We need a small belt-driven XY gantry for builders of box-making machines. It carries a glue nozzle round the edge of a box cover. It sells through our dealers, about 500 a year. They fit it and look after it, so guide play and belt slack must be adjustable with hand tools without taking the gantry apart. Our cost has to stay under 700 euros, motors included.

Travel is 255 x 255 mm between end stops, with a 5 kg tool whose weight sits up to 60 mm in front of its mounting face. That face is upright at the front, and existing nozzle brackets use M5 screws on 100 mm across by 90 mm high. I want 375 mm/s front to back and 750 mm/s across, and a return to the same spot within 0.2 mm. Glue skins over and sticks, so at standstill it should push 300 N front to back and 95 N across. Without the tool, keep it inside 600 mm wide, 650 mm deep and 330 mm high, and under 12 kg so that one fitter can lift it. It bolts to a flat table with M6.

The customer's cabinet gives 48 V, 350 W for the motors. Dealers stock NEMA 23 motors (screws on a 47.14 mm square, 38.1 mm pilot), so use that flange. Leads should plug in at the gantry: M12 for motors and M8 for sensors, to IEC 61076-2. It runs two shifts in a dry hall full of card dust, inside the host machine's guarding.

**Design reasoning**

**What a stuck nozzle does to the frame**

1. **Load cases.** The tool weighs 49 N. The harder case is the 300 N push, about 100 mm above the base guides. With the tool at one end of the beam, the nearer side takes 289.5/324 = 89% of it. That is 27 N m from the push, plus 8 N m from the tool's overhang. On an 82 mm wheelbase with two rollers at each end, this makes 35/0.082/2, or about 210 N a roller along its axle, before the bridge's own weight. The rollers' rating for such a side load has still to be checked.

**Reach without racking**

2. **Two base modules, 324 mm apart, carry a cross beam.** A cantilever on one module would save parts. But the tool would hang up to 290 mm out, and 49 N there puts 14.2 N m on guide rods 46 mm apart: about 310 N on each rod from the tool alone.

3. **All three modules share one design.** One profile, carriage, end housing and belt serve both axes, which suits the price and the dealers' spares shelf. The profile is 400 mm long: 255 mm of travel, a 129 mm carriage and two 8 mm bumpers.

4. **One motor drives both base belts through a link shaft.** Driving one side only would twist the bridge on its short wheelbase. A second motor and driver would cost more. The 12 mm link shaft is 209 mm long. With 89% of the peak torque on the far side, 3.2 N m, it twists 0.004 rad, or 0.05 mm at the belt. Disc couplings add to that.

5. **The beam lies on its side, with its carriage to the front.** Laid flat, it would need another bracket to make the upright tool face. The carriage itself has M5 threads on 100 x 90 mm, and four more at 20 mm spacing. Two extruded brackets hold the beam. Centring sleeves set them on the base carriages, so it goes back square.

**Guides for card dust and hand tools**

6. **Grooved rollers run outside hardened 6 mm rods held in the profile.** Recirculating rails would be stiffer, but need machined seats and cost more. Each carriage has four sealed track rollers, and an oiled felt at each corner wipes the rod.

7. **Two axles are fixed and two are eccentric by 0.5 mm.** Turning the eccentrics removes play. The beam brackets cover the base carriages, so each has 15.5 mm holes over the lock nuts. A gap in the carriage's skirt lets a spanner reach each eccentric's head.

**Push and speed from two stock motors**

8. **A 15-tooth HTD 5M pulley moves the belt 75 mm a turn.** One newton metre gives 2π/0.075 = 84 N. Across, a 1.2 N m stepper gives 1.2 x 84 x 0.95 = 95 N without a reducer. A 20-tooth pulley would give only 72 N. At 600 rpm this axis runs at 750 mm/s.

9. **Front to back, a belt reducer gives 2:1.** A 2.0 N m stepper driving directly would give 159 N. With 18 and 36 teeth and 90% efficiency the motor's torque would give 2.0 x 2 x 84 x 0.9 = 300 N of push, of which the reducer belt as set allows about 165 N. The speed is 375 mm/s at 600 rpm. A planetary gearbox would be neater, but dearer. The motor sits above the left rear housing, and slides in slots to tension the belt.

10. **Open-loop steppers save the cost of encoders.** A full step is 75/200 = 0.375 mm across and 0.19 mm front to back, so the drivers must microstep.

11. **The long belts are steel-cord polyurethane, 25 mm wide.** Each end is held over six teeth by a die-cast jaw and an aluminium block. A screw at each end of the carriage sets the tension to 300 N. Two strands then load each pulley with 600 N, shared by two sealed 6001 bearings.

**Leads and end stops**

12. **An 18-link energy chain beside the left module carries the moving leads.** They end in M12 and M8 connectors on a shelf behind the Y motor. Each axis has an optical home switch. Rubber bumpers stop the carriages if the controller fails to.

**How 500 a year are made**

- Profiles, housings, carriages, centre plates, feet, brackets and the motor mount are extruded 6063-T6. The dies serve 1,500 profiles and 3,000 housings a year. Slots and screw ports run lengthwise; cross bores are milled.
- Bearing plates (6,000 a year) and clamp jaws are die-cast A380, with draft. Bearing seats are turned afterwards.
- Covers and oil caps are moulded nylon; bumpers are moulded NBR.
- Pulley shafts are turned C45 with ground journals. Roller axles are turned stainless 303.
- Guard, flags, chain tray, chain arm and socket plate are laser-cut 5052-H32, since 500 sets don't pay for press tools.
- Bought: motors, couplings, belts, bearings, rollers, switches, chain and made-up leads.

**Order of assembly**

1. Slide rods and slot nuts into each profile; roll the lips onto the rods.
2. Build the carriage, run it on and set its eccentrics.
3. Dowel and screw on the housings; fit bumpers and pulley sets.
4. Thread, clamp and tension the belt.
5. Fit feet, switches, flags and chain tray. Join the base modules with the link shaft; add brackets and beam, square it, then tighten the couplings.
6. Fit reducer plate, Y motor, pulleys, belt and guard; then the X mount, coupling and motor.
7. Fit chain and socket plate, plug in the leads and tie them.

**Check against the brief**

- Travel: met, 255 x 255 mm. The controller keeps 10 mm from each bumper, so normal work has 235 x 235 mm.
- 5 kg tool: to be tested. Its load on the X motor is an estimated 29 times the rotor's inertia, so it needs gentle ramps.
- Speed: to be tested under load. Both motors must hold 600 rpm for 375 and 750 mm/s.
- 95 N across: to be tested. The motor's torque just gives it if friction takes no more than 5%; otherwise the X motor must be a stronger one.
- 300 N front to back: missed. The motor's torque only just reaches it, if losses stay within 10%, which has to be measured. But the reducer belt then pulls 2.0/0.0143 = 140 N. It is set to only 85 N on the shafts, so its slack side goes loose and teeth may jump. That pull also bends the motor shaft with 2.3 N m, against 1.5 allowed. At 1.1 N m the pull is 77 N, so about 165 N of push stays within both limits. Before release, the motor pulley must get an outer bearing that slides with the motor, so that the belt can be set above 140 N on the shafts. The exact setting and the motor shaft's remaining load have to be worked out, and the bearing adds some cost and mass. The model doesn't have this bearing yet.
- 0.2 mm return: to be tested, with microstepping. Lost steps go unnoticed until the next homing.
- Size: met, 531 x 590 x 293 mm over chain tray, connector shelf and X motor.
- Mass: to be tested. The target is 10 kg; the parts may add up to about 11 kg of the 12 allowed, without the motor pulley's outer bearing, so it will be weighed.
- Tool face, M6 feet, NEMA 23 and connectors: met, with M5 on 100 x 90 mm, a 6.6 mm hole in each of eight feet, screws on a 47.14 mm square round a 38.1 mm pilot, and M12 and M8 to IEC 61076-2.
- 48 V, 350 W: the axes deliver 165 x 0.375 + 60 x 0.75 = 107 W running. Losses are to be tested.
- Adjustment in place: met for guides and belts. The tool carriage's lock nuts lie just inside the 100 x 90 mm screws, so a nozzle bracket without openings there comes off first. Changing a base belt still means lifting off the beam.
- Dust and two shifts: felts and sealed bearings serve this; life is to be tested. Card dust can also block the optical home switches; if a trial shows that, they must become inductive ones.
- Guarding: the long belts are open, and the reducer guard is open at top and bottom. Both rely on the host machine.
- Cost: not costed, so the 700 euro limit isn't shown to hold; parts and labour must be priced before release. The shared module, single Y motor, roller guides and open-loop steppers serve it.

design.py (build123d, millimetres) builds the pieces and their assembly, and ends with product, the parts list, where each made piece names the folder of its shop programs. Its other words: bodies: what moves as one, the first standing still; joins: how the copies of a body hold; joints: a tree, each at 0 in the pose drawn; flexible: thin and springy; stops: copies that meet at the end of a range; couples: gears, screws, belts and cables; cables: drawn only; order: each copy with the way it comes from, and how far; show: about six seconds of the product at work; stands: false if it is held, hung or bolted down; mounted: what a wall, door or bench holds; in_place: wound, tied or threaded where it sits; carries: the load of its use; yearly: how many are made in a year; spec: the ratings, loads, sizes and flows of such a product; drives: what moves each axis; tools: tool points with their payload. Part 1 of 3:

FILE: design.py
"""Belt-driven XY gantry: three 50-class roller modules, two NEMA 23 steppers, 255 x 255 mm of travel."""

from math import acos, asin, cos, degrees, pi, radians, sin, sqrt, tan

from build123d import *


# ---- Layout. In a module X runs across, Y along it toward the drive end, Z up from the profile's underside.
BASE_SPAN = 324
Y_POSE, X_POSE = -21.5, 4.5
BEAM_BACK, BEAM_RISE = -48.5, 75.5  # the beam's back and centre line, from the top of a base carriage
LEAD_IN, EDGE_BREAK, THREAD_START, MOULD_R = 0.5, 0.3, 0.7, 0.6

# ---- Screws
PITCH = {3: 0.5, 4: 0.7, 5: 0.8, 6: 1.0}
CLEAR = {3: 3.4, 4: 4.5, 5: 5.5, 6: 6.6}
CAP_HEAD = {3: (5.5, 2.5), 4: (7, 3), 5: (8.5, 4)}  # ISO 4762: head, key
SUNK_HEAD = {3: (6.72, 2), 4: (8.96, 2.5)}  # ISO 10642
BUTTON_HEAD = {3: (5.7, 2), 5: (9.5, 3)}  # ISO 7380
SLOT_NUT, NUT_TAIL = {3: (5.5, 1.8), 4: (7, 3.2), 5: (8, 4)}, 4  # across, thick; a spring ball in the tail keeps each where it is set
COUNTERSINK = {3: 6.8, 4: 9}
COUNTERBORE = {3: 6, 4: 7.6, 5: 10}
TAP_RUNOUT = 2  # pitches of core hole under a blind thread

# ---- Profile and rods
RAIL_L, RAIL_W, RAIL_H, RAIL_WALL = 400, 50, 50, 1.4
TROUGH_W, TROUGH_Z = 31, 39.5
ROD_D, ROD_X, ROD_Z = 6, 23, 44
ROD_L = RAIL_L - 1
BASE_SLOT_X, NUT_ENTRY = 12.5, 20  # nuts drop in at a gap in the middle of each base slot
FOOT_SLOT_Z, SWITCH_SLOT_Z = 5.5, 28
SLOT = {3: (3.3, 1.2, 5.8, 3.6), 4: (4.3, 1.5, 7.4, 5.5), 5: (5.4, 2, 8.4, 7)}  # by nut: mouth, lip, room, depth
RAIL_PORTS = [(-19, 34.5), (19, 34.5), (0, 5.5)]
RAIL_THREAD = 10
DOWELS = [(-21.5, 21.5), (21.5, 21.5)]
DOWEL_D, DOWEL_L, DOWEL_TIGHT, DOWEL_FREE, DOWEL_DEPTH = 3, 10, 2.98, 3.02, 5.5

# ---- End housing, its cover, bumpers and bearing plates
HOUSING_L, HOUSING_H, HOUSING_R = 55, 62, 4
HOUSING_ROOM = (34, 56)
HOUSING_BORE, HOUSING_GRIP, HOUSING_THREAD = 35, 7.5, 9.5
HOUSING_LINES = (8, 10, 12)
LINE_W = 0.8
AXLE_Y, AXLE_Z = 30, 33  # the pulley's axis, from the profile's end and underside
COVER_SCREWS = (38, 52)
COVER_T, COVER_WALL, COVER_RIM, COVER_FIELD, COVER_NOOK = 5, 2, 2.5, 1, 6
DIAMOND, DIAMOND_BAR, BADGE = 14.5, 3.5, (25, 9)
BUMPER_W, BUMPER_H, BUMPER_L, BUMPER_OFFSET = 13, 10, 8, 1.8
STEM_D, STEM_BARB, STEM_L = 3.5, 4, 6
PLATE_W, PLATE_T, PLATE_SCREWS, PLATE_WAIST, PLATE_EYE = 48, 5, 36, 1.8, 19
PLATE_HUB, PLATE_RIB, PLATE_RIM, PLATE_DISH = 23, 4, 2.5, 1
SPIGOT_D, SPIGOT_L = HOUSING_BORE - 0.04, 6.5
EYE_CAP_D, EYE_CAP_T, EYE_CAP_SUNK = PLATE_EYE + 0.06, 2, 0.5

# ---- Bearings 6001-2RS C3: pressed up to a shoulder on m5 journals, sliding in G7 seats. The one at the collar locates the shaft, the other floats
SHAFT_D, BEARING_D, BEARING_W, BEARING_RING, BALL_CIRCLE, BALL_D = 12, 28, 8, 17.1, 20, 4.76
WAVE_WASHER, WAVE_GAP, WAVE_PRESS = (27, 21, 0.3), 1.2, 0.2  # about 60 N on the floating ring
BEARING_X = 19  # the locating bearing's inner face
FLOATING_X = BEARING_X - WAVE_GAP
SEAT_D, JOURNAL_D, STUB_D = BEARING_D + 0.02, SHAFT_D + 0.01, SHAFT_D - 0.02
JOURNAL_END = BEARING_X + BEARING_W
SEAT_FLOOR = JOURNAL_END - RAIL_W / 2

# ---- Belts and pulleys, HTD 5M: teeth 2.06 high and 3.8 across their root fillets, in grooves 2.17 deep with a 4.2 mouth
BELT_PITCH, BELT_CORD, BELT_BACK, TOOTH_R, TOOTH_SINK, TOOTH_ROOT_R = 5, 0.57, 1.7, 1.49, 0.57, 0.43
GROOVE_R, GROOVE_FLARE, GROOVE_TIP_R = 1.6, 6, 0.48
BELT_W = 25
PULLEY_TEETH, PULLEY_W, PULLEY_BORE = 15, 26, 13  # 2.7 of wall under the grooves
FLANGE_D, FLANGE_T, FLANGE_BORE = 28, 1.2, PULLEY_BORE + 0.3
LEAD = PULLEY_TEETH * BELT_PITCH
PULLEY_Y = RAIL_L / 2 + AXLE_Y
BELT_LAND = AXLE_Z + LEAD / (2 * pi) - BELT_CORD

# ---- Shafts. Flange, pulley, flange, spacer and floating bearing are pressed tight against the collar
COLLAR_D, COLLAR_X, RELIEF = 16, PULLEY_W / 2 + FLANGE_T, (11.6, 1.3)
PULLEY_SEAT, SEAT_END, SEAT_LEAD, KNURL = PULLEY_BORE + 0.03, 16.5, 0.4, (2, 12)  # the press alone holds 30 N m; straight knurl from, to
SPACER_BORE, SPACER_L = PULLEY_BORE + 0.1, FLOATING_X - COLLAR_X
DRIVE_STUB, LINK_STUB, WHEEL_STUB = 50, 55, 56
IDLER_STEPS = [(JOURNAL_D, -JOURNAL_END, -SEAT_END), (PULLEY_SEAT, -SEAT_END, COLLAR_X), (COLLAR_D, COLLAR_X, BEARING_X), (JOURNAL_D, BEARING_X, JOURNAL_END)]  # diameter, from, to
DRIVE_STEPS = [*IDLER_STEPS, (STUB_D, JOURNAL_END, DRIVE_STUB)]
THROUGH_STEPS = [(STUB_D, -WHEEL_STUB, -JOURNAL_END), *IDLER_STEPS, (STUB_D, JOURNAL_END, LINK_STUB)]
KEY_W, KEY_FLOOR, KEYWAY_TOP, WHEEL_KEY = 4, 3.5, 7.8, 14  # DIN 6885

# ---- Carriage
CAR_L, CAR_W, CAR_TOP, CAR_UNDER, SKIRT_Z, SKIRT_T = 124, 107, 68, 51.1, 35, 2.5
BAY_W, LEDGE_Z, WEB_W, WEB_Z = 52.4, 59, 27.4, 55.5
WINDOW, RUNWAY, RUNWAY_Z = (43, 80), (48.6, 86), 53.5
WING_POCKETS = [(28.5, 50, 7.5), (28.5, 40.8, 14.4)]  # from X, to X, depth
POCKET_L, POCKET_R = 62, 4.5
TOOL_ROWS, TOOL_WIDE, TOOL_NARROW = 90, 100, 20
ROLLER_D, ROLLER_W, ROLLER_BORE, ROLLER_RING, ROLLER_REACH = 24, 11, 8, 13, 14  # LFR50/8-6
ROLLER_X, ROLLER_Y, ECCENTRIC = ROD_X + ROLLER_REACH, 41, 0.5
AXLE_HEX, AXLE_HEAD, AXLE_JOURNAL, AXLE_STEP, AXLE_L = 10, 3, ROLLER_BORE - 0.02, ROLLER_W - 0.3, 28.5
AXLE_HOLE, FIXED_THREAD, ECCENTRIC_THREAD = 6.03, 16.3, 10
FIXED_RECESS, NUT_RECESS = (11, 2.5), (15, 8.5)
SPANNER_GAP = (30, 4.5)  # in the skirt, beside each eccentric's head
SLEEVE, SLEEVE_SEAT = (7, 5.3, 4), (7.02, 2)  # centring sleeves in two tool holes set the brackets square
SLEEVES = [(TOOL_ROWS / 2, -TOOL_WIDE / 2), (TOOL_ROWS / 2, TOOL_WIDE / 2)]
CAP_T, CAP_INNER, CAP_SCREW, CAP_THREAD = 2.5, 26.5, (39, 58), 6.5
TANK_X, TANK_W, TANK_L, TANK_WALL, TANK_FLOOR = (28, 42), 9, 5.7, 2.1, 0.3
FELT_T, FELT_SQUEEZE = 6, 0.5
LID_L, LID_W, LID_TOP, LID_UNDER = CAR_L + 2 * CAP_T, 52, 66.5, 52
LID_SCREWS, LID_SEAT = (35, 100), 61.2
LID_SPAN, LID_TONGUE, LID_TONGUE_Z = CAR_L + 0.8, WEB_W - 0.8, WEB_Z + 0.3
LID_LINES = (14.2, 16.5, 18.8, 21.1)
LID_ROOM, LID_CEILING = (45, 84), 64.5
JACK_Z, JACK_L, JACK_RECESS = 61, 25, 10
LOCK_X, LOCK_Z, LOCK_RECESS, LOCK_HOLE, LOCK_THREAD = 9.5, 60, 3.5, 3.8, 10
STROKE = RAIL_L - LID_L - 2 * BUMPER_L

# ---- Belt clamps: each can be set 4.5 inward, to a tension of 300 N
CLAMP_TEETH, CLAMP_Y, CLAMP_W, CLAMP_SCREW_X = 6, 20, 42, 17
CLAMP_L = CLAMP_TEETH * BELT_PITCH
JAW_W, JAW_SLOT, JAW_UNDER, JAW_EAR, JAW_TOP, JAW_DRAFT, JAW_R = 30.2, 26.8, 40.5, 51, 57, 3, 0.5
RUNNER_X, RUNNER_TOP = (21.3, 24), LEDGE_Z - 0.2
BLOCK_W, BLOCK_EAR, BLOCK_SEAT, BLOCK_TOP, BLOCK_WEB, BLOCK_SOLE = 25, JAW_TOP, 59.6, 63.5, 8, 3
BLOCK_UNDER = BELT_LAND + BELT_BACK - 0.15  # presses the belt's back, and keeps its teeth in the jaw's grooves

# ---- Feet and beam brackets
FOOT_L, FOOT_T, FOOT_OUT, FOOT_IN, FOOT_R, FOOT_Y = 50, 10, 16, 4, 3, 173
CHEEK_T, CHEEK_H, FOOT_SCREWS, FOOT_BOLT_X = 3, 10, 26, 9.5
BRACKET_W, BRACKET_L, BRACKET_T, BRACKET_R, RISER_W = 102, 116, 8, 3, 76
RISER_H, RISER_ROOT, RISER_LEDGE, BEAM_SCREWS = 95, 8, 3.5, 40
BRACKET_WINDOW, BRACKET_WINDOW_Y = (74, 76), 10
RISER_WINDOW, RISER_WINDOW_Z, WINDOW_R = (32, 22), 33, 7
NUT_ACCESS, RISER_RELIEF = 15.5, (-29, -49)  # a 10 mm socket reaches both eccentrics' nuts with the beam on

# ---- Motors, NEMA 23
MOTOR_W, MOTOR_SCREWS, MOTOR_PILOT, PILOT_H, MOTOR_FLANGE, MOTOR_BELL = 56.4, 47.14, 38.1, 1.6, 5, 10.5
MOTOR_SHAFT, MOTOR_FLAT = 8, 3.5
Y_SHAFT_L, X_SHAFT_L = 25, 21  # the long one carries the reducer belt's whole width
PILOT_BORE, PILOT_SLOT = MOTOR_PILOT + 0.04, MOTOR_PILOT + 0.4
Y_MOTOR_L, X_MOTOR_L = 76, 54
MOTOR_SCREW, MOTOR_NUT = 4, (7, 3.2)
PLUG, PLUG_DROP, PLUG_GRIP = (16, 6, 12), 12, 0.06
MOUNT_W, MOUNT_H, MOUNT_FOOT, MOUNT_WALL, MOUNT_DECK = 56, 55, 46, 5.5, 7
MOUNT_EYE, MOUNT_SPIGOT, MOUNT_PILOT, MOUNT_THREAD = 14, PLATE_EYE - 0.06, 1.5, 8.5
MOUNT_WELL, MOUNT_SEAT = (35, 4.5), 4
MOUNT_X = RAIL_W / 2 + PLATE_T

# ---- Disc couplings: diameter, length, clamp screw, its length, its distance from the axis
LINK_COUPLING, X_COUPLING = (42, 37.5, 4, 12, 12), (30, 36, 3, 8, 9.2)
DISC_GAP, HUB_SLIT, HUB_SCREW_Z, HUB_SEAT = 3.6, 7.5, 13, 3
COUPLINGS_X, X_COUPLING_AT = (-105, 109.5), 57
LINK_L = 209

# ---- Reducer, 2:1. The belt is set to 85 N on the shafts, for a running pull of 77 N: 1.4 N m at the motor's face, of 1.5 allowed
PINION_TEETH, WHEEL_TEETH, REDUCER_BELT_TEETH, REDUCER_BELT_W, REDUCER_CENTRES = 18, 36, 61, 15, 83.77  # the centres of a 305 mm belt
REDUCER_X, REDUCER_FACE, RIM_T = -46.5, 16, 1.5
PINION_BORE, PINION_SCREWS = MOTOR_SHAFT + 0.03, (0, 100)  # one set screw on the flat, one across it
PINION_RIM, WHEEL_RIM, RIM_GRIP = (32, 20), (59.5, 48), 0.03  # outside, seat
STAKE_IN, STAKE_DEPTH = 1, 0.42
REDUCER_W, REDUCER_T, REDUCER_BELOW, REDUCER_ABOVE = 58, 6, 30, 117
TENSION_SLOT, TENSION_AT = 9, REDUCER_CENTRES - 2.5  # the motor rises 2, or drops 7 for the belt to pass the rims
NUT_TRACK = (MOTOR_NUT[0] + 0.2, TENSION_SLOT + 2, 2.5)  # width, travel, depth: sinks each motor nut and keeps it from turning
GUARD_T, GUARD_BEND, GUARD_W, GUARD_DEPTH = 1.2, 1.5, 62, 30  # inside; the depth runs to the screws
GUARD_SCREWS, GUARD_SIDE, GUARD_EAR, GUARD_EDGE = (-1, 85), (-8, 91), 4, 26
GUARD_SLOTS, GUARD_SLOT, GUARD_SLOT_PITCH, GUARD_SLOT_AT = 9, (16, 5), 10, 13
GUARD_CROWN, GUARD_VENT, GUARD_VENT_R = 24, (12, 5), 15
GUARD_THREAD = 6

# ---- Home switches and wiring
SWITCH_Y, SWITCH_SCREWS, SWITCH_BASE = 148, 16, (24, 12, 3)
SWITCH_FORK, SWITCH_SHROUD, SWITCH_PLUG = 10, (7, 10, 5), (8, 8, 3)
SHEET_T = 1.5
FLAG_W, FLAG_REACH, FLAG_Y, FLAG_SCREWS, FLAG_SCREW_Z, FLAG_THREAD = 17, 24, 22, 8, 55, 5.5
MOTOR_CABLE, SWITCH_CABLE, TURN_R = 5.4, 3, 24
SWITCH_DROP = 2  # the Y switch's lead goes down so far behind the profile's end
PANEL_T, PANEL_R, PANEL_H, PANEL_L = 2, 4, 70, 74
MOTOR_SOCKET, SENSOR_SOCKET, SOCKET_FLAT, SOCKET_THREAD, SOCKET_BACK = 12, 8, 0.7, 12, 24  # M12 x 1 and M8 x 1, IEC 61076-2
SOCKETS = [(60, -14, MOTOR_SOCKET), (28, -14, MOTOR_SOCKET), (28, 14, SENSOR_SOCKET), (60, 14, SENSOR_SOCKET)]  # behind the housing, across, thread

# ---- Energy chain beside the left module: it takes the leads of the X motor and its switch across the Y travel
CHAIN_W, CHAIN_H, CHAIN_ROOM, CHAIN_FLOOR, CHAIN_PITCH, CHAIN_LINKS = 22.4, 15, 16, 2.25, 20, 18
CHAIN_X, CHAIN_FIXED_Y, CHAIN_MOVING_Y, CHAIN_SCREWS = -92, 122, 32, (-14.5, -5.5)
CHAIN_R = (CAR_TOP + BRACKET_T + PANEL_T) / 2
TONGUE_L, TIE_W, TIE_T, TIE_SQUEEZE, TIES = 16, 2.5, 1, 0.2, (-32, -25)
TRAY_OUT, TRAY_IN, TRAY_LIP, TRAY_L, TRAY_ROOT, TRAY_SCREWS = 16, 12, 14, 160, 44, (9, 35)
ARM_SCREW_X, ARM_EDGE = -44.5, 6

SIDES = (-1, 1)
UP = (Align.CENTER, Align.CENTER, Align.MIN)
DOWN = (Align.CENTER, Align.CENTER, Align.MAX)


# ---- Shared outlines


def symmetric(half):
    """The corners of an outline from those of its right half, listed upward."""
    return [*half, *[(-x, z) for x, z in reversed(half)]]


def corners(across, along):
    return [(i * across / 2, j * along / 2) for i in SIDES for j in SIDES]


def nut_slot(size):
    """The corners of a T-slot, as (along the face, into it)."""
    mouth, lip, room, depth = SLOT[size]
    half = [(-mouth / 2, 0), (-mouth / 2, lip), (-room / 2, lip), (-room / 2, depth)]
    return symmetric(half)


def half_section(points):
    """The section of a turned piece from its (radius, z) corners."""
    with BuildSketch(Plane.XZ) as section:
        with BuildLine():
            Polyline(*points, close=True)
        make_face()
    return section.sketch


def tapped_hole(size, depth):
    """A blind thread with its core hole, down from each current location."""
    blind_hole(size, depth)
    drilled_hole(size - PITCH[size], depth + TAP_RUNOUT * PITCH[size])


def drilled_hole(diameter, depth):
    blind_hole(diameter, depth)
    with Locations((0, 0, -depth)):
        Cone(0, diameter / 2, 0.3 * diameter, align=DOWN, mode=Mode.SUBTRACT)


def blind_hole(diameter, depth):
    Cylinder(diameter / 2, depth, align=DOWN, mode=Mode.SUBTRACT)


def lead_in(diameter, size=LEAD_IN):
    """The chamfer at the mouth of a bore, down from each current location."""
    Cone(diameter / 2 - size, diameter / 2 + size, 2 * size, align=DOWN, mode=Mode.SUBTRACT)


def round_floor(piece, z):
    """Rounds the inside corners of a moulded recess whose floor lies at z."""
    fillet(piece.edges().filter_by_position(Axis.Z, z - 0.01, z + 0.01), MOULD_R)


def facing(origin, normal):
    return Plane(origin, z_dir=normal).location


def pitch_radius(teeth):
    return teeth * BELT_PITCH / (2 * pi)


def groove():
    """An HTD 5M groove that opens toward +X, with the pulley's tip at the origin."""
    flare, rise = radians(GROOVE_FLARE), 2
    foot = (-TOOTH_SINK - GROOVE_R * sin(flare), GROOVE_R * cos(flare))
    mouth = (foot[0] + rise * cos(flare), foot[1] + rise * sin(flare))
    with BuildSketch() as section:
        with BuildLine():
            ThreePointArc(foot, (-TOOTH_SINK - GROOVE_R, 0), (foot[0], -foot[1]))
            Polyline((foot[0], -foot[1]), (mouth[0], -mouth[1]), mouth, foot)
        make_face()
    return section.sketch


def pulley_section(teeth):
    """HTD 5M pulley stock, with a tooth on +X."""
    tip = pitch_radius(teeth) - BELT_CORD
    with BuildSketch() as section:
        Circle(tip)
        with PolarLocations(tip, teeth):
            add(groove(), mode=Mode.SUBTRACT)
        fillet([v for v in section.vertices() if v.distance_to((0, 0, 0)) > tip - 0.01], GROOVE_TIP_R)
    return section.sketch.rotate(Axis.Z, 180 / teeth)


def belt_spot(run, first, second, centres, depth=0):
    """The point that lies so far along a belt and so deep under its land, and its angle. The belt starts on the first pulley's -X side."""
    big, small = pitch_radius(first), pitch_radius(second)
    wrap = acos((big - small) / centres)
    span, arc = centres * sin(wrap), big * (pi - wrap)
    half = arc + span + small * wrap
    run = (run + half) % (2 * half) - half
    side, run = (1 if run > 0 else -1), abs(run)
    share = min(max((run - arc) / span, 0), 1)
    angle = pi - min(run, arc) / big - max(run - arc - span, 0) / small
    radius = big + (small - big) * share - BELT_CORD - depth
    return (centres * share + radius * cos(angle), side * radius * sin(angle)), side * degrees(angle)


def tooth_points():
    """The ends and middles of a belt tooth's three arcs, as (along, depth): root fillet, crown, root fillet."""
    lean = asin((TOOTH_SINK - TOOTH_ROOT_R) / (TOOTH_R + TOOTH_ROOT_R))
    root = (TOOTH_R + TOOTH_ROOT_R) * cos(lean)
    flank = [(root - TOOTH_ROOT_R * sin(a), TOOTH_ROOT_R * (1 - cos(a))) for a in (0, pi / 4, pi / 2 + lean)]
    return [*flank, (0, TOOTH_SINK + TOOTH_R), *[(-u, depth) for u, depth in reversed(flank)]]


def belt_land(start, middle, end):
    """The face between two teeth: flat on a run, curved where it lies on a pulley."""
    bow = (Vector(middle) - (Vector(start) + Vector(end)) / 2).length
    return ThreePointArc(start, middle, end) if bow > 0.001 else Line(start, end)


def belt_section(first, second, centres, teeth, phase):
    """A toothed belt round a pulley at the origin and a second one on +X."""
    big, small = (pitch_radius(n) - BELT_CORD + BELT_BACK for n in (first, second))
    wrap = acos((big - small) / centres)
    a, b = [(big * cos(wrap), s * big * sin(wrap)) for s in SIDES]
    c, d = [(centres + small * cos(wrap), s * small * sin(wrap)) for s in SIDES]
    row = [[belt_spot(phase + k * BELT_PITCH - u, first, second, centres, depth)[0] for u, depth in tooth_points()] for k in range(teeth)]
    arcs = [ThreePointArc(*tooth[k:k + 3]) for tooth in row for k in (0, 2, 4)]
    middles = [belt_spot(phase + (k + 0.5) * BELT_PITCH, first, second, centres)[0] for k in range(teeth)]
    lands = [belt_land(tooth[-1], middle, after[0]) for tooth, middle, after in zip(row, middles, row[1:] + row[:1])]
    with BuildSketch() as section:
        with BuildLine():
            Line(a, c)
            ThreePointArc(c, (centres + small, 0), d)
            Line(d, b)
            ThreePointArc(b, (-big, 0), a)
        make_face()
        make_face([curve.edge() for curve in arcs + lands], mode=Mode.SUBTRACT)
    return section.sketch


# ---- Module: profile and ends


def profile_section():
    side, inner = RAIL_W / 2, RAIL_W / 2 - RAIL_WALL
    slot_side, slot_roof = BASE_SLOT_X - SLOT[5][2] / 2 - RAIL_WALL, SLOT[5][3] + RAIL_WALL
    outside = [
        *[(BASE_SLOT_X + a, d) for a, d in nut_slot(5)],
        (side - 0.5, 0), (side, 0.5),
        *[(side - d, FOOT_SLOT_Z + a) for a, d in nut_slot(4)],
        *[(side - d, SWITCH_SLOT_Z + a) for a, d in nut_slot(3)],
        (side, 35), (22.5, 38), (22.5, 39), (ROD_X + 0.6, ROD_Z - 4), (ROD_X + 0.6, ROD_Z + 4), (22.7, RAIL_H),
        (TROUGH_W / 2 + 0.5, RAIL_H), (TROUGH_W / 2, RAIL_H - 0.5), (TROUGH_W / 2, TROUGH_Z),
    ]
    # The belt returns through this hollow
    hollow = [
        (1.8, 9), (3.5, 7.3), (3.5, RAIL_WALL), (slot_side, RAIL_WALL), (slot_side, slot_roof), (18, slot_roof), (18, 10.6),
        (inner, 10.6), (inner, 18.6), (18.7, 18.6), (18.7, 23), (20, 24.5), (20, 30.5), (TROUGH_W / 2, 32),
        (TROUGH_W / 2, TROUGH_Z - RAIL_WALL),
    ]
    with BuildSketch() as room:
        Polygon(*symmetric(hollow), align=None)
        fillet(room.vertices(), 0.8)
    with BuildSketch(Plane.XZ) as section:
        Polygon(*symmetric(outside), align=None)
        add(room.sketch, mode=Mode.SUBTRACT)
        with Locations(*[(s * ROD_X, ROD_Z) for s in SIDES]):
            Circle(ROD_D / 2, mode=Mode.SUBTRACT)
        with Locations(*RAIL_PORTS):
            Circle((4 - PITCH[4]) / 2, mode=Mode.SUBTRACT)
    return section.sketch


def make_profile():
    with BuildPart() as profile:
        extrude(profile_section(), RAIL_L / 2, both=True)
        for end in SIDES:
            with Locations(*[facing((x, end * RAIL_L / 2, z), (0, end, 0)) for x, z in RAIL_PORTS]):
                blind_hole(4, RAIL_THREAD)
            with Locations(*[facing((x, end * RAIL_L / 2, z), (0, end, 0)) for x, z in DOWELS]):
                drilled_hole(DOWEL_TIGHT, DOWEL_DEPTH)
        with BuildSketch():
            with GridLocations(2 * BASE_SLOT_X, 0, 2, 1):
                SlotOverall(NUT_ENTRY, SLOT[5][2], rotation=90)
        extrude(amount=SLOT[5][1], mode=Mode.SUBTRACT)
    return profile.part


def round_bar(diameter, length):
    with BuildPart() as bar:
        Cylinder(diameter / 2, length)
        chamfer(bar.edges().filter_by(GeomType.CIRCLE), LEAD_IN)
    return bar.part


def make_guide_rod():
    return round_bar(ROD_D, ROD_L)


def housing_section():
    cover_ports = [(x, HOUSING_H / 2 + z) for x, z in corners(*COVER_SCREWS)]
    with BuildSketch(Plane.XZ) as section:
        with Locations((0, HOUSING_H / 2)):
            RectangleRounded(RAIL_W, HOUSING_H, HOUSING_R)
            Rectangle(*HOUSING_ROOM, mode=Mode.SUBTRACT)
        with Locations(*RAIL_PORTS):
            Circle(5)
        with Locations(*cover_ports):
            Circle(3.8)
            Circle((4 - PITCH[4]) / 2, mode=Mode.SUBTRACT)
        with Locations(*RAIL_PORTS):
            Circle(CLEAR[4] / 2, mode=Mode.SUBTRACT)
        with Locations(*[(s * x, HOUSING_H) for s in SIDES for x in HOUSING_LINES]):
            Rectangle(LINE_W, LINE_W, mode=Mode.SUBTRACT)
        with Locations(*[(s * RAIL_W / 2, z) for s in SIDES for z in (SWITCH_SLOT_Z, ROD_Z)]):
            Rectangle(2, 3.5, mode=Mode.SUBTRACT)
    return section.sketch


def make_end_housing():
    with BuildPart() as housing:
        extrude(housing_section(), HOUSING_L, dir=(0, 1, 0))
        with Locations(*[facing((s * RAIL_W / 2, AXLE_Y, AXLE_Z), (s, 0, 0)) for s in SIDES]):
            blind_hole(HOUSING_BORE, RAIL_W / 2 - 10)
            lead_in(HOUSING_BORE)
            with Locations(*corners(PLATE_SCREWS, PLATE_SCREWS)):
                blind_hole(4, RAIL_W / 2 - 10)
        with Locations(*[facing((x, HOUSING_L, z), (0, 1, 0)) for x, z in RAIL_PORTS]):
            blind_hole(COUNTERBORE[4], HOUSING_L - HOUSING_GRIP)
        with Locations(*[facing((x, HOUSING_L, HOUSING_H / 2 + z), (0, 1, 0)) for x, z in corners(*COVER_SCREWS)]):
            blind_hole(4, HOUSING_THREAD)
        with Locations(*[facing((x, 0, z), (0, -1, 0)) for x, z in DOWELS]):
            drilled_hole(DOWEL_FREE, DOWEL_DEPTH)
    return housing.part


def cover_panel(inset, z):
    """The cover's outline drawn in by inset, clear of the four screw nooks."""
    with BuildSketch(Plane.XY.offset(z)) as panel:
        Rectangle(RAIL_W - 2 * inset, HOUSING_H - 2 * inset)
        with Locations(*corners(COVER_SCREWS[0] + 10, COVER_SCREWS[1] + 10)):
            RectangleRounded(2 * (COVER_NOOK + inset) + 10, 2 * (COVER_NOOK + inset) + 10, COVER_NOOK + inset, mode=Mode.SUBTRACT)
    return panel.sketch


def make_end_cover():
    field = COVER_T - COVER_FIELD
    with BuildPart() as cover:
        with BuildSketch():
            RectangleRounded(RAIL_W, HOUSING_H, HOUSING_R)
        extrude(amount=COVER_WALL, taper=2)
        extrude(cover_panel(0.3, COVER_WALL), COVER_T - COVER_WALL, taper=3)
        extrude(cover_panel(COVER_RIM, COVER_T), -COVER_FIELD, taper=5, mode=Mode.SUBTRACT)
        extrude(cover_panel(COVER_RIM, 0), field - COVER_WALL, taper=3, mode=Mode.SUBTRACT)
        fillet(cover.edges(Select.LAST).group_by(Axis.Z)[-1], MOULD_R)
        round_floor(cover, field)
        # Four raised bars chase each other round the badge
        with BuildSketch(Plane.XY.offset(field)):
            with PolarLocations(DIAMOND, 4, start_angle=45):
                with Locations((0, -5)):
                    Rectangle(DIAMOND_BAR, 2 * DIAMOND + DIAMOND_BAR + 10)
            Rectangle(RAIL_W - COVER_RIM, HOUSING_H - COVER_RIM, mode=Mode.INTERSECT)
            SlotOverall(*BADGE)
        extrude(amount=0.6)
        with Locations(*corners(*COVER_SCREWS)):
            Hole(CLEAR[4] / 2)
    return cover.part


def make_bumper():
    with BuildPart() as bumper:
        with BuildSketch():
            with Locations((-BUMPER_OFFSET, 0)):
                RectangleRounded(BUMPER_W, BUMPER_H, 3.5)
        extrude(amount=BUMPER_L, taper=1)
        fillet(bumper.edges().group_by(Axis.Z)[-1], 2)
        # Two barbs grip the housing's screw port
        stem, barb = STEM_D / 2, STEM_BARB / 2
        revolve(half_section([(0, -STEM_L), (stem - 0.3, -STEM_L), (barb, -4), (stem, -4), (barb, -2), (stem, -2), (stem, 0), (0, 0)]), Axis.Z)
    return bumper.part


def plate_outline(inset):
    """A square with round corners and hollow sides."""
    chord = PLATE_SCREWS - 4
    hollow = (chord**2 / 4 + PLATE_WAIST**2) / (2 * PLATE_WAIST)
    with BuildSketch() as outline:
        RectangleRounded(PLATE_W - 2 * inset, PLATE_W - 2 * inset, (PLATE_W - PLATE_SCREWS) / 2 - inset)
        with PolarLocations(PLATE_W / 2 - PLATE_WAIST + hollow, 4):
            Circle(hollow + inset, mode=Mode.SUBTRACT)
    return outline.sketch


def plate_face():
    """The bearing plate's flange as cast: four dishes between diagonal ribs."""
    with BuildPart() as flange:
        extrude(plate_outline(0), PLATE_T, taper=2.5)
        with BuildSketch(Plane.XY.offset(PLATE_T)) as dishes:
            add(plate_outline(PLATE_RIM))
            Circle(PLATE_HUB / 2, mode=Mode.SUBTRACT)
            for turn in (45, -45):
                Rectangle(2 * PLATE_W, PLATE_RIB, rotation=turn, mode=Mode.SUBTRACT)
            with Locations(*corners(PLATE_SCREWS, PLATE_SCREWS)):
                Circle(COUNTERSINK[4] / 2 + 2, mode=Mode.SUBTRACT)
            fillet(dishes.vertices(), 2 * MOULD_R)
        extrude(amount=-PLATE_DISH, taper=20, mode=Mode.SUBTRACT)
        round_floor(flange, PLATE_T - PLATE_DISH)
    return flange.part


def make_bearing_plate():
    with BuildPart() as plate:
        add(plate_face())
        Cylinder(SPIGOT_D / 2, SPIGOT_L, align=DOWN)
        chamfer(plate.edges().group_by(Axis.Z)[0], LEAD_IN)
        Hole(PLATE_EYE / 2)
        with Locations(facing((0, 0, -SPIGOT_L), (0, 0, -1))):
            blind_hole(SEAT_D, SPIGOT_L + SEAT_FLOOR)
            lead_in(SEAT_D)
        with Locations(*[(x, y, PLATE_T) for x, y in corners(PLATE_SCREWS, PLATE_SCREWS)]):
            CounterSinkHole(CLEAR[4] / 2, COUNTERSINK[4] / 2, counter_sink_angle=90)
    return plate.part


def make_eye_cap():
    """Closes the eye of a bearing plate where no shaft comes out."""
    with BuildPart() as cap:
        Cylinder(EYE_CAP_D / 2, EYE_CAP_T, align=DOWN)
        chamfer(cap.edges().filter_by(GeomType.CIRCLE), EDGE_BREAK)
    return cap.part


# ---- Module: pulleys and shafts


def make_pulley():
    with BuildPart() as pulley:
        extrude(pulley_section(PULLEY_TEETH), PULLEY_W / 2, both=True)
        Hole(PULLEY_BORE / 2)
        with Locations(*[facing((0, 0, s * PULLEY_W / 2), (0, 0, s)) for s in SIDES]):
            lead_in(PULLEY_BORE)
    return pulley.part


def make_pulley_flange():
    return ring(FLANGE_D, FLANGE_BORE, FLANGE_T)


def make_pulley_spacer():
    """The floating bearing's shoulder."""
    with BuildPart() as spacer:
        add(ring(COLLAR_D, SPACER_BORE, SPACER_L))
        with Locations((0, 0, SPACER_L)):
            lead_in(SPACER_BORE, EDGE_BREAK)
    return spacer.part


def pulley_shaft(steps):
    """A shaft of (diameter, from, to) steps, with a lead-in on the pulley's seat and a grinding relief at the collar."""
    with BuildPart() as shaft:
        for diameter, start, end in steps:
            with Locations((0, 0, start)):
                Cylinder(diameter / 2, end - start, align=UP)
        rims = shaft.edges().filter_by(GeomType.CIRCLE).sort_by(Axis.Z)
        chamfer([rims[0], rims[-1]], LEAD_IN)
        chamfer(shaft.edges().filter_by_position(Axis.Z, -SEAT_END - 0.01, -SEAT_END + 0.01).sort_by(SortBy.RADIUS)[-1], SEAT_LEAD)
        with Locations((0, 0, BEARING_X)):
            add(ring(COLLAR_D, *RELIEF), mode=Mode.SUBTRACT)
    return shaft.part


def make_idler_axle():
    return pulley_shaft(IDLER_STEPS)


def make_drive_shaft():
    return pulley_shaft(DRIVE_STEPS)


def make_through_shaft():
    with BuildPart() as shaft:
        add(pulley_shaft(THROUGH_STEPS))
        with BuildSketch(Plane.YZ.offset(KEY_FLOOR)):
            with Locations((0, REDUCER_X)):
                SlotOverall(WHEEL_KEY, KEY_W, rotation=90)
        extrude(amount=KEY_W, mode=Mode.SUBTRACT)
    return shaft.part


def make_link_shaft():
    return round_bar(SHAFT_D, LINK_L)


# ---- Carriage


def carriage_section():
    side = CAR_W / 2
    half = [
        (side - SKIRT_T, CAR_UNDER), (side - SKIRT_T, SKIRT_Z), (side - 0.5, SKIRT_Z), (side, SKIRT_Z + 0.5),
        (side, CAR_TOP - 0.8), (side - 0.8, CAR_TOP), (BAY_W / 2, CAR_TOP), (BAY_W / 2, LEDGE_Z), (WEB_W / 2, LEDGE_Z), (WEB_W / 2, WEB_Z),
    ]
    with BuildSketch(Plane.XZ) as section:
        Polygon(*symmetric(half), align=None)
    return section.sketch


def make_carriage():
    with BuildPart() as carriage:
        extrude(carriage_section(), CAR_L / 2, both=True)
        with BuildSketch(Plane.XY.offset(CAR_UNDER)):
            RectangleRounded(*WINDOW, POCKET_R)
        extrude(amount=CAR_TOP - CAR_UNDER, mode=Mode.SUBTRACT)
        with BuildSketch(Plane.XY.offset(RUNWAY_Z)):
            RectangleRounded(*RUNWAY, POCKET_R)
        extrude(amount=CAR_TOP - RUNWAY_Z, mode=Mode.SUBTRACT)
        for inner, outer, depth in WING_POCKETS:
            with BuildSketch(Plane.XY.offset(CAR_UNDER)):
                with GridLocations(inner + outer, 0, 2, 1):
                    RectangleRounded(outer - inner, POCKET_L, POCKET_R)
            extrude(amount=depth, mode=Mode.SUBTRACT)
        with Locations((0, 0, CAR_TOP)):
            with Locations(*corners(TOOL_ROWS, TOOL_WIDE), *corners(TOOL_ROWS, TOOL_NARROW), *corners(*LID_SCREWS)):
                Hole(5 / 2)
                lead_in(5, EDGE_BREAK)
            with Locations(*SLEEVES):
                blind_hole(*SLEEVE_SEAT)
                lead_in(SLEEVE_SEAT[0], EDGE_BREAK)
            for side, hole, (recess, depth) in ((1, 6, FIXED_RECESS), (-1, AXLE_HOLE, NUT_RECESS)):
                with Locations(*[(side * ROLLER_X, s * ROLLER_Y) for s in SIDES]):
                    CounterBoreHole(hole / 2, recess / 2, depth)
                    lead_in(recess)
        with Locations(*[(-CAR_W / 2, s * ROLLER_Y, SKIRT_Z) for s in SIDES]):
            Box(4 * SKIRT_T, *SPANNER_GAP, align=UP, mode=Mode.SUBTRACT)
        with Locations(*[facing((x, y, CAP_SCREW[1]), (0, y, 0)) for x, y in corners(2 * CAP_SCREW[0], CAR_L)]):
            tapped_hole(3, CAP_THREAD)
        with Locations(*[facing((-CAR_W / 2, FLAG_Y + s * FLAG_SCREWS / 2, FLAG_SCREW_Z), (-1, 0, 0)) for s in SIDES]):
            tapped_hole(3, FLAG_THREAD)
    return carriage.part


def centre_plate_section():
    with BuildSketch(Plane.XZ) as section:
        with Locations((0, LID_UNDER)):
            Rectangle(LID_W, LID_TOP - LID_UNDER, align=(Align.CENTER, Align.MIN))
        with Locations(*[(s * x, LID_TOP) for s in SIDES for x in LID_LINES]):
            Rectangle(LINE_W, LINE_W, mode=Mode.SUBTRACT)
    return section.sketch


def make_centre_plate():
    """Covers the belt clamps; its end walls carry the tension and lock screws."""
    with BuildPart() as plate:
        extrude(centre_plate_section(), LID_L / 2, both=True)
        # It sits on the carriage's ledges, with a lip over each end
        with Locations((0, 0, LID_TONGUE_Z)):
            Box(LID_W, LID_SPAN, LID_TOP, align=DOWN, mode=Mode.SUBTRACT)
        with Locations(*[(s * LID_W / 2, 0, LEDGE_Z) for s in SIDES]):
            Box(LID_W - LID_TONGUE, LID_SPAN, LID_TOP, align=DOWN, mode=Mode.SUBTRACT)
        with BuildSketch(Plane.XY.offset(LID_CEILING)):
            RectangleRounded(*LID_ROOM, WINDOW_R)
        extrude(amount=LID_UNDER - LID_CEILING, mode=Mode.SUBTRACT)
        with Locations(*[(x, y, LID_TOP) for x, y in corners(*LID_SCREWS)]):
            CounterBoreHole(CLEAR[5] / 2, COUNTERBORE[5] / 2, LID_TOP - LID_SEAT)
        for end in SIDES:
            with Locations(facing((0, end * LID_L / 2, JACK_Z), (0, end, 0))):
                blind_hole(COUNTERBORE[4], JACK_RECESS)
                blind_hole(4, LID_L / 4)
            with Locations(*[facing((s * LOCK_X, end * LID_L / 2, LOCK_Z), (0, end, 0)) for s in SIDES]):
                blind_hole(COUNTERBORE[3], LOCK_RECESS)
                blind_hole(LOCK_HOLE, LID_L / 4)
    return plate.part


def roller_axle(throw):
    with BuildPart() as axle:
        with BuildSketch():
            RegularPolygon(AXLE_HEX / 2, 6, major_radius=False)
        extrude(amount=-AXLE_HEAD)
        with Locations((throw, 0)):
            Cylinder(AXLE_JOURNAL / 2, AXLE_STEP, align=UP)
        chamfer(axle.edges().group_by(Axis.Z)[-1], EDGE_BREAK)
        Cylinder(6 / 2, AXLE_L, align=UP)
        chamfer(axle.edges().group_by(Axis.Z)[-1], THREAD_START)
    return axle.part


def make_fixed_axle():
    return roller_axle(0)


def make_eccentric_axle():
    return roller_axle(ECCENTRIC)


def oil_tank():
    """The room for the felt, open toward the rod."""
    with BuildPart() as tank:
        with BuildSketch(Plane.YZ.offset(TANK_X[1] - ROD_X)):
            with Locations((0, -TANK_L / 2 - TANK_FLOOR)):
                Rectangle(TANK_W, TANK_L)
        extrude(amount=TANK_X[0] - TANK_X[1] - 1, taper=-0.6)
        fillet(tank.edges() - tank.edges().group_by(Axis.X)[0], MOULD_R)
    return tank.part


def make_oil_cap_right():
    """Closes one end of a wing and holds the felt. The origin is on the guide rod's axis."""
    inner, outer, low, high = CAP_INNER - ROD_X, CAR_W / 2 - ROD_X, SKIRT_Z - ROD_Z, CAR_TOP - ROD_Z
    with BuildPart() as cap:
        with BuildSketch():
            with Locations((inner, low)):
                RectangleRounded(outer - inner, high - low, 1, align=Align.MIN)
            Circle(ROD_D / 2 + 1.7, mode=Mode.SUBTRACT)
        extrude(amount=CAP_T, taper=1)
        with BuildSketch():
            with Locations((TANK_X[0] - ROD_X, 0)):
                Rectangle(TANK_X[1] - TANK_X[0] + TANK_WALL, TANK_W + 2 * TANK_WALL, align=(Align.MIN, Align.CENTER))
        extrude(amount=-TANK_L - TANK_WALL, taper=1)
        fillet(cap.edges(Select.LAST).group_by(Axis.Z)[-1].sort_by(Axis.X)[1:], MOULD_R)
        add(oil_tank(), mode=Mode.SUBTRACT)
        with Locations((outer, high - 5, CAP_T)):
            Box(8, 7, 2, mode=Mode.SUBTRACT)
        with Locations((CAP_SCREW[0] - ROD_X, CAP_SCREW[1] - ROD_Z, CAP_T)):
            CounterSinkHole(CLEAR[3] / 2, COUNTERSINK[3] / 2, counter_sink_angle=90)
    return cap.part


def make_oil_cap_left():
    with BuildPart() as cap:
        add(make_oil_cap_right())
        mirror(about=Plane.YZ, mode=Mode.REPLACE)
    return cap.part


def make_felt():
    with BuildPart() as felt:
        with BuildSketch():
            with Locations((2, 0)):
                Rectangle(TANK_X[1] - ROD_X - 2, TANK_W + 2 * FELT_SQUEEZE, align=(Align.MIN, Align.CENTER))
            Circle(ROD_D / 2 - FELT_SQUEEZE, mode=Mode.SUBTRACT)
        extrude(amount=FELT_T / 2, both=True)
    return felt.part


def drafted(x, z, toward=-1):
    """A corner of the jaw's section. The dies part under its runners, where z is 0 and x is the named size."""
    return (x + toward * abs(z - RUNWAY_Z) * tan(radians(JAW_DRAFT)), z - RUNWAY_Z)


def jaw_slot():
    """The room for the belt and the clamp block; six ribs on its floor take the belt's teeth."""
    floor, depth = BELT_LAND - RUNWAY_Z, TOOTH_SINK + GROOVE_R
    with BuildPart() as slot:
        with BuildSketch(Plane.YZ) as rack:
            with Locations((0, floor)):
                Rectangle(2 * CLAMP_L, JAW_TOP, align=(Align.CENTER, Align.MIN))
                with GridLocations(BELT_PITCH, 0, CLAMP_TEETH + 1, 1):
                    add(groove(), rotation=90)
            fillet(rack.vertices().filter_by_position(Axis.Y, floor - 0.01, floor + 0.01).sort_by(Axis.X)[1:-1], GROOVE_TIP_R)
        extrude(amount=JAW_W, both=True)
        with BuildSketch(Plane.XZ):
            Polygon(*symmetric([drafted(JAW_SLOT / 2, JAW_UNDER), drafted(JAW_SLOT / 2, RUNNER_TOP, 1)]), align=None)
        extrude(amount=CLAMP_L, both=True, mode=Mode.INTERSECT)
        flanks = slot.edges().filter_by_position(Axis.Z, floor - depth - 0.01, floor + 0.01)
        fillet([e for e in flanks if abs(e.center().X) > BELT_W / 2], JAW_R)
    return slot.part


def jaw_body():
    stirrup, ear, (inner, outer) = JAW_W / 2, CLAMP_W / 2, RUNNER_X
    half = [drafted(*at) for at in [(stirrup, JAW_UNDER), (stirrup, JAW_EAR), (ear, JAW_EAR), (ear, RUNWAY_Z), (outer, RUNWAY_Z), (outer, RUNNER_TOP)]]
    half += [drafted(inner, RUNNER_TOP, 1), drafted(inner, JAW_TOP, 1)]
    with BuildPart() as body:
        with BuildSketch(Plane.XZ) as section:
            Polygon(*symmetric(half), align=None)
            fillet([section.vertices().sort_by_distance((s * x, z, 0))[0] for s in SIDES for x, z in (half[1], half[3], half[-1])], JAW_R)
        extrude(amount=CLAMP_L, both=True)
        with BuildSketch(Plane.YZ):
            Polygon(*symmetric([drafted(CLAMP_L / 2, z) for z in (JAW_UNDER, RUNWAY_Z, RUNNER_TOP)]), align=None)
        extrude(amount=CLAMP_W, both=True, mode=Mode.INTERSECT)
    return body.part


def make_clamp_jaw():
    """A die-cast stirrup under the belt. Its runners slide between the carriage's runway and the centre plate, so that the belt's pull can't tip it."""
    with BuildPart() as jaw:
        add(jaw_body())
        add(jaw_slot(), mode=Mode.SUBTRACT)
        with GridLocations(2 * CLAMP_SCREW_X, 0, 2, 1):
            Hole(4 / 2)
    return jaw.part


def block_section():
    side, web, sole = BLOCK_W / 2, BLOCK_WEB / 2, BLOCK_UNDER + BLOCK_SOLE
    half = [(side, BLOCK_UNDER), (side, sole), (web, sole + 1), (web, BLOCK_EAR), (CLAMP_W / 2, BLOCK_EAR), (CLAMP_W / 2, BLOCK_SEAT), (side, BLOCK_SEAT), (side, BLOCK_TOP)]
    with BuildSketch(Plane.XZ) as section:
        Polygon(*symmetric(half), align=None)
        fillet(section.vertices().filter_by_position(Axis.X, -web - 0.01, web + 0.01), 1.5)
    return section.sketch


def make_clamp_block():
    with BuildPart() as block:
        extrude(block_section(), CLAMP_L / 2, both=True)
        with Locations(*[(s * CLAMP_SCREW_X, 0, BLOCK_SEAT) for s in SIDES]):
            Hole(CLEAR[4] / 2)
        with Locations(*[facing((s * LOCK_X, CLAMP_L / 2, LOCK_Z), (0, 1, 0)) for s in SIDES]):
            tapped_hole(3, LOCK_THREAD)
    return block.part


# ---- Feet, brackets, motor mount


def foot_section():
    with BuildSketch(Plane.XZ) as section:
        Polygon((-FOOT_IN, -FOOT_T), (FOOT_OUT, -FOOT_T), (FOOT_OUT, 0), (CHEEK_T, 0), (CHEEK_T, CHEEK_H), (0, CHEEK_H), (0, 0), (-FOOT_IN, 0), align=None)
    return section.sketch


def make_foot():
    with BuildPart() as foot:
        extrude(foot_section(), FOOT_L / 2, both=True)
        fillet(foot.edges().filter_by(Axis.Z).group_by(Axis.X)[-1], FOOT_R)
        with Locations((FOOT_BOLT_X, 0)):
            Hole(CLEAR[6] / 2)
        with Locations(*[facing((CHEEK_T, s * FOOT_SCREWS / 2, FOOT_SLOT_Z), (1, 0, 0)) for s in SIDES]):
            Hole(CLEAR[4] / 2)
    return foot.part


def bracket_section():
    front, back, ledge = BEAM_BACK - RISER_LEDGE, BEAM_BACK + BRACKET_T, BEAM_RISE - RAIL_W / 2
    with BuildSketch(Plane.YZ) as section:
        Rectangle(BRACKET_L, BRACKET_T, align=(Align.CENTER, Align.MIN))
        Polygon(
            (front, BRACKET_T), (back + RISER_ROOT, BRACKET_T), (back, BRACKET_T + RISER_ROOT), (back, RISER_H), (BEAM_BACK, RISER_H), (BEAM_BACK, ledge), (front, ledge),
            align=None,
        )
    return section.sketch


def make_beam_bracket():
    with BuildPart() as bracket:
        extrude(bracket_section(), BRACKET_W / 2, both=True)
        with Locations(*[(s * BRACKET_W / 2, 0, BRACKET_T) for s in SIDES]):
            Box(BRACKET_W - RISER_W, BRACKET_L, RISER_H, align=UP, mode=Mode.SUBTRACT)
        uprights = bracket.edges().filter_by(Axis.Z).group_by(Axis.Y)
        fillet(uprights[0] + uprights[-1], BRACKET_R)
        with BuildSketch(Plane.YZ.offset(RISER_RELIEF[0])):
            with Locations((RISER_RELIEF[1], BRACKET_T)):
                RectangleRounded(BRACKET_L, RISER_H + 2 * WINDOW_R, WINDOW_R, align=Align.MIN)
        extrude(amount=-BRACKET_W / 2, mode=Mode.SUBTRACT)
        with BuildSketch():
            with Locations((0, BRACKET_WINDOW_Y)):
                RectangleRounded(*BRACKET_WINDOW, WINDOW_R)
            with Locations(*corners(TOOL_ROWS, TOOL_WIDE)):
                Circle(CLEAR[5] / 2)
            with Locations(*[(ARM_SCREW_X, CHAIN_MOVING_Y + y) for y in CHAIN_SCREWS]):
                Circle(3 / 2)
        extrude(amount=BRACKET_T, mode=Mode.SUBTRACT)
        with Locations(*[facing((-ROLLER_X, s * ROLLER_Y, 0), (0, 0, -1)) for s in SIDES]):
            blind_hole(NUT_ACCESS, BRACKET_T + WINDOW_R)
        with Locations(*[facing(at, (0, 0, -1)) for at in SLEEVES]):
            blind_hole(SLEEVE_SEAT[0], SLEEVE_SEAT[1] + EDGE_BREAK)
            lead_in(SLEEVE_SEAT[0], EDGE_BREAK)
        with BuildSketch(Plane.XZ.offset(RISER_LEDGE - BEAM_BACK)):
            with Locations((0, RISER_WINDOW_Z)):
                RectangleRounded(*RISER_WINDOW, WINDOW_R)
            with Locations(*[(x, BEAM_RISE + z) for x, z in corners(BEAM_SCREWS, 2 * BASE_SLOT_X)]):
                Circle(CLEAR[5] / 2)
        extrude(amount=-BRACKET_T - RISER_LEDGE, mode=Mode.SUBTRACT)
    return bracket.part


def mount_section():
    with BuildSketch(Plane.YZ) as section:
        with Locations((0, -MOUNT_PILOT)):
            Rectangle(MOUNT_W, MOUNT_H + MOUNT_PILOT, align=(Align.CENTER, Align.MIN))
        with Locations((0, MOUNT_H / 2)):
            RectangleRounded(MOUNT_W - 2 * MOUNT_WALL, MOUNT_H - 2 * MOUNT_DECK, 0.8, mode=Mode.SUBTRACT)
    return section.sketch


def make_motor_mount():
    """An open box between the bearing plate and the NEMA 23 flange."""
    with BuildPart() as mount:
        extrude(mount_section(), MOUNT_W / 2, both=True)
        with BuildSketch(Plane.XZ):
            Polygon(*symmetric([(MOUNT_FOOT / 2, 0), (MOUNT_W / 2, MOUNT_H)]), align=None)
        extrude(amount=MOUNT_W, both=True, mode=Mode.INTERSECT)
        Cylinder(MOUNT_SPIGOT / 2, MOUNT_PILOT, align=DOWN)
        chamfer(mount.edges().group_by(Axis.Z)[0], EDGE_BREAK)
        Hole(MOUNT_EYE / 2)
        with Locations((0, 0, MOUNT_DECK)):
            blind_hole(*MOUNT_WELL)
        with Locations((0, 0, MOUNT_H)):
            blind_hole(PILOT_BORE, MOUNT_DECK)
            lead_in(PILOT_BORE)
            with Locations(*corners(PLATE_SCREWS, PLATE_SCREWS)):
                CounterBoreHole(CLEAR[4] / 2, COUNTERBORE[4] / 2, MOUNT_H - MOUNT_SEAT)
            with Locations(*corners(MOTOR_SCREWS, MOTOR_SCREWS)):
                tapped_hole(MOTOR_SCREW, MOUNT_THREAD)
    return mount.part


# ---- Reducer. Plate and guard lie with X to the front, Y up and Z outward.


def reducer_outline():
    """As wide as the motor at its ends, as the guard between them."""
    low, high = GUARD_SCREWS[0] - GUARD_EAR, GUARD_SCREWS[1] + GUARD_EAR
    half = [(REDUCER_W / 2, -REDUCER_BELOW), (REDUCER_W / 2, low - 10), (GUARD_W / 2, low), (GUARD_W / 2, high), (REDUCER_W / 2, high + 10), (REDUCER_W / 2, REDUCER_ABOVE)]
    with BuildSketch() as outline:
        Polygon(*symmetric(half), align=None)
        rows = outline.vertices().group_by(Axis.Y)
        fillet(rows[1] + rows[4], 8)
        rows = outline.vertices().group_by(Axis.Y)
        fillet(rows[0] + rows[-1], 2)
    return outline.sketch

def make_reducer_plate():
    with BuildPart() as plate:
        with BuildSketch():
            add(reducer_outline())
            Circle(PLATE_EYE / 2, mode=Mode.SUBTRACT)
            # NEMA 23 face, slotted to tension the belt
            with Locations((0, TENSION_AT)):
                SlotCenterToCenter(TENSION_SLOT, PILOT_SLOT, rotation=90, mode=Mode.SUBTRACT)
                with Locations(*corners(MOTOR_SCREWS, MOTOR_SCREWS)):
                    SlotCenterToCenter(TENSION_SLOT, CLEAR[MOTOR_SCREW], rotation=90, mode=Mode.SUBTRACT)
        extrude(amount=REDUCER_T)
        width, travel, depth = NUT_TRACK
        with BuildSketch(Plane.XY.offset(REDUCER_T)):
            with Locations(*[(x, TENSION_AT + y) for x, y in corners(MOTOR_SCREWS, MOTOR_SCREWS)]):
                SlotCenterToCenter(travel, width, rotation=90)
        extrude(amount=-depth, mode=Mode.SUBTRACT)
        with Locations(*[(x, y, REDUCER_T) for x, y in corners(PLATE_SCREWS, PLATE_SCREWS)]):
            CounterSinkHole(CLEAR[4] / 2, COUNTERSINK[4] / 2, counter_sink_angle=90)
        with Locations(*[facing((s * GUARD_W / 2, y, REDUCER_T / 2), (s, 0, 0)) for s in SIDES for y in GUARD_SCREWS]):
            tapped_hole(3, GUARD_THREAD)
    return plate.part


def guard_side():
    """One slotted side of the guard: X from the outer face's inside toward the screws, Y up."""
    middle = sum(GUARD_SIDE) / 2
    with BuildSketch() as side:
        with Locations((GUARD_BEND, middle)):
            Rectangle(GUARD_EDGE - GUARD_BEND, GUARD_SIDE[1] - GUARD_SIDE[0], align=(Align.MIN, Align.CENTER))
        with Locations(*[(GUARD_DEPTH, y) for y in GUARD_SCREWS]):
            with Locations((-GUARD_EAR, 0)):
                RectangleRounded(4 * GUARD_EAR, 11, GUARD_EAR)
            Circle(CLEAR[3] / 2, mode=Mode.SUBTRACT)
        with Locations((GUARD_SLOT_AT, middle)):
            with GridLocations(0, GUARD_SLOT_PITCH, 1, GUARD_SLOTS):
                SlotOverall(*GUARD_SLOT, mode=Mode.SUBTRACT)
    return side.sketch


def guard_face():
    half, (low, high) = GUARD_W / 2 - GUARD_BEND, GUARD_SIDE
    with BuildSketch() as face:
        with BuildLine():
            Line((half, low), (half, high))
            ThreePointArc((half, high), (0, high + GUARD_CROWN), (-half, high))
            Line((-half, high), (-half, low))
            ThreePointArc((-half, low), (0, low - GUARD_CROWN), (half, low))
        make_face()
        with Locations(*[(0, y) for y in GUARD_SCREWS]):
            with PolarLocations(GUARD_VENT_R, 6, start_angle=30):
                SlotOverall(*GUARD_VENT, mode=Mode.SUBTRACT)
    return face.sketch


def bend_section(radius, thickness):
    """A quarter ring in the first quadrant."""
    with BuildSketch() as section:
        Circle(radius + thickness)
        Circle(radius, mode=Mode.SUBTRACT)
        Rectangle(radius + thickness, radius + thickness, align=Align.MIN, mode=Mode.INTERSECT)
    return section.sketch


def make_guard():
    with BuildPart() as guard:
        with BuildSketch(Plane((GUARD_W / 2, 0, 0), x_dir=(0, 0, -1), z_dir=(1, 0, 0))):
            add(guard_side())
        extrude(amount=GUARD_T)
        with BuildSketch(Plane.XZ.offset(-GUARD_SIDE[1])):
            with Locations((GUARD_W / 2 - GUARD_BEND, -GUARD_BEND)):
                add(bend_section(GUARD_BEND, GUARD_T))
        extrude(amount=GUARD_SIDE[1] - GUARD_SIDE[0])
        mirror(about=Plane.YZ)
        extrude(guard_face(), GUARD_T, dir=(0, 0, 1))
    return guard.part


def reducer_pulley(teeth, bore, seat, screws, staked):
    """A toothed body with set screws at the given angles, and a seat at each end that is staked out over its rim."""
    width = REDUCER_FACE + 2 * RIM_T
    with BuildPart() as pulley:
        Cylinder((seat + RIM_GRIP) / 2, width)
        chamfer(pulley.edges().filter_by(GeomType.CIRCLE), EDGE_BREAK)
        extrude(pulley_section(teeth), REDUCER_FACE / 2, both=True)
        Hole(bore / 2)
        with Locations(*[facing((0, 0, s * width / 2), (0, 0, s)) for s in SIDES]):
            lead_in(bore)
        if staked:
            face, groove = width / 2, seat / 2 - STAKE_IN
            for s in SIDES:
                revolve(half_section([(groove, s * face), (seat / 2, s * (face - LEAD_IN)), (seat / 2 + LEAD_IN, s * face)]), Axis.Z)
                vee = [(groove - STAKE_DEPTH, s * face), (groove, s * (face - STAKE_DEPTH)), (groove + STAKE_DEPTH, s * face)]
                revolve(half_section(vee), Axis.Z, mode=Mode.SUBTRACT)
        with Locations(*[Rot(0, 0, angle) * facing((pitch_radius(teeth), 0, 0), (1, 0, 0)) for angle in screws]):
            blind_hole(4, pitch_radius(teeth))
    return pulley.part


def make_motor_pulley(staked=True):
    return reducer_pulley(PINION_TEETH, PINION_BORE, PINION_RIM[1], PINION_SCREWS, staked)


def make_reducer_wheel(staked=True):
    with BuildPart() as wheel:
        add(reducer_pulley(WHEEL_TEETH, SHAFT_D, WHEEL_RIM[1], [0], staked))
        Box(KEYWAY_TOP, KEY_W, 2 * REDUCER_FACE, align=(Align.MIN, Align.CENTER, Align.CENTER), mode=Mode.SUBTRACT)
    return wheel.part


def ring(outside, inside, width):
    with BuildPart() as part:
        Cylinder(outside / 2, width, align=UP)
        Hole(inside / 2)
    return part.part


def rim(outside, seat):
    with BuildPart() as part:
        add(ring(outside, seat, RIM_T))
        with Locations((0, 0, RIM_T)):
            lead_in(seat)
    return part.part


def make_motor_pulley_rim():
    return rim(*PINION_RIM)


def make_reducer_wheel_rim():
    return rim(*WHEEL_RIM)


# ---- Flag, chain tray, chain arm and socket plate


def bent_strip(along_x, along_z, width, thickness, corner_r):
    """A strip with one bend along Y, its outer corner at the origin."""
    with BuildPart() as strip:
        with BuildSketch(Plane.XZ) as section:
            Polygon((0, 0), (along_x, 0), (along_x, thickness), (thickness, thickness), (thickness, along_z), (0, along_z), align=None)
            fillet(section.vertices().sort_by_distance((thickness, thickness, 0))[0], thickness)
            fillet(section.vertices().sort_by_distance((0, 0, 0))[0], 2 * thickness)
        extrude(amount=width / 2, both=True)
        fillet(strip.edges().filter_by(Axis.Z).group_by(Axis.X)[-1] + strip.edges().filter_by(Axis.X).group_by(Axis.Z)[-1], corner_r)
    return strip.part


FLAG_HOLES = FLAG_SCREW_Z - SWITCH_SLOT_Z + SHEET_T / 2
FLAG_STRIP = (FLAG_REACH, FLAG_HOLES + 4.5, FLAG_W, SHEET_T, 1)
TRAY_STRIP = (TRAY_OUT - CHAIN_X - BASE_SLOT_X + 7.5, TRAY_LIP, TRAY_L, PANEL_T, PANEL_R)
PANEL_STRIP = (PANEL_L, PANEL_H, RAIL_W, PANEL_T, PANEL_R)
FLAG_SCREW_HOLES = [(s * FLAG_SCREWS / 2, FLAG_HOLES) for s in SIDES]
PANEL_SCREW_HOLES = [(y, PANEL_H - HOUSING_H / 2 + z) for y, z in corners(*COVER_SCREWS)]


def make_flag():
    with BuildPart() as flag:
        add(bent_strip(*FLAG_STRIP))
        with Locations(*[facing((0, y, z), (-1, 0, 0)) for y, z in FLAG_SCREW_HOLES]):
            Hole(CLEAR[3] / 2)
    return flag.part


def tray_openings():
    with BuildSketch() as openings:
        with Locations((TRAY_OUT + TRAY_IN, TRAY_ROOT - TRAY_L / 2)):
            RectangleRounded(TRAY_L, TRAY_L, WINDOW_R, align=Align.MIN)
        with Locations(*[(TRAY_OUT, CHAIN_PITCH + y - TRAY_L / 2) for y in CHAIN_SCREWS]):
            Circle(CLEAR[3] / 2)
        with Locations(*[(TRAY_OUT - CHAIN_X - BASE_SLOT_X, y - TRAY_L / 2) for y in TRAY_SCREWS]):
            Circle(CLEAR[5] / 2)
    return openings.sketch


def make_chain_tray():
    """Hangs under the left profile, and carries the chain's fixed end and lower run."""
    with BuildPart() as tray:
        add(bent_strip(*TRAY_STRIP))
        extrude(tray_openings(), PANEL_T, mode=Mode.SUBTRACT)
    return tray.part


def make_chain_arm():
    """Reaches from the left bracket to the chain's moving end, which stands on its origin."""
    reach = ARM_SCREW_X - CHAIN_X
    with BuildPart() as arm:
        with BuildSketch():
            with Locations((-CHAIN_W / 2, -CHAIN_PITCH)):
                RectangleRounded(CHAIN_W / 2 + reach + ARM_EDGE, CHAIN_PITCH, PANEL_R, align=Align.MIN)
            with Locations(*[(x, y) for x in (0, reach) for y in CHAIN_SCREWS]):
                Circle(CLEAR[3] / 2, mode=Mode.SUBTRACT)
        extrude(amount=-PANEL_T)
    return arm.part


def socket_holes():
    """For M12 and M8 panel connectors; the flat keeps each from turning."""
    with BuildSketch() as holes:
        for x, y, size in SOCKETS:
            with Locations((x, y)):
                Circle(size / 2 + 0.1)
                with Locations((size / 2 + 0.1 - SOCKET_FLAT, 0)):
                    Rectangle(size, size, align=(Align.MIN, Align.CENTER), mode=Mode.SUBTRACT)
    return holes.sketch


def make_socket_plate():
    """Closes the housing under the Y motor in place of an end cover; its shelf carries the four connectors."""
    with BuildPart() as plate:
        add(bent_strip(*PANEL_STRIP))
        extrude(socket_holes(), PANEL_T, mode=Mode.SUBTRACT)
        with Locations(*[facing((0, y, z), (-1, 0, 0)) for y, z in PANEL_SCREW_HOLES]):
            Hole(CLEAR[4] / 2)
    return plate.part
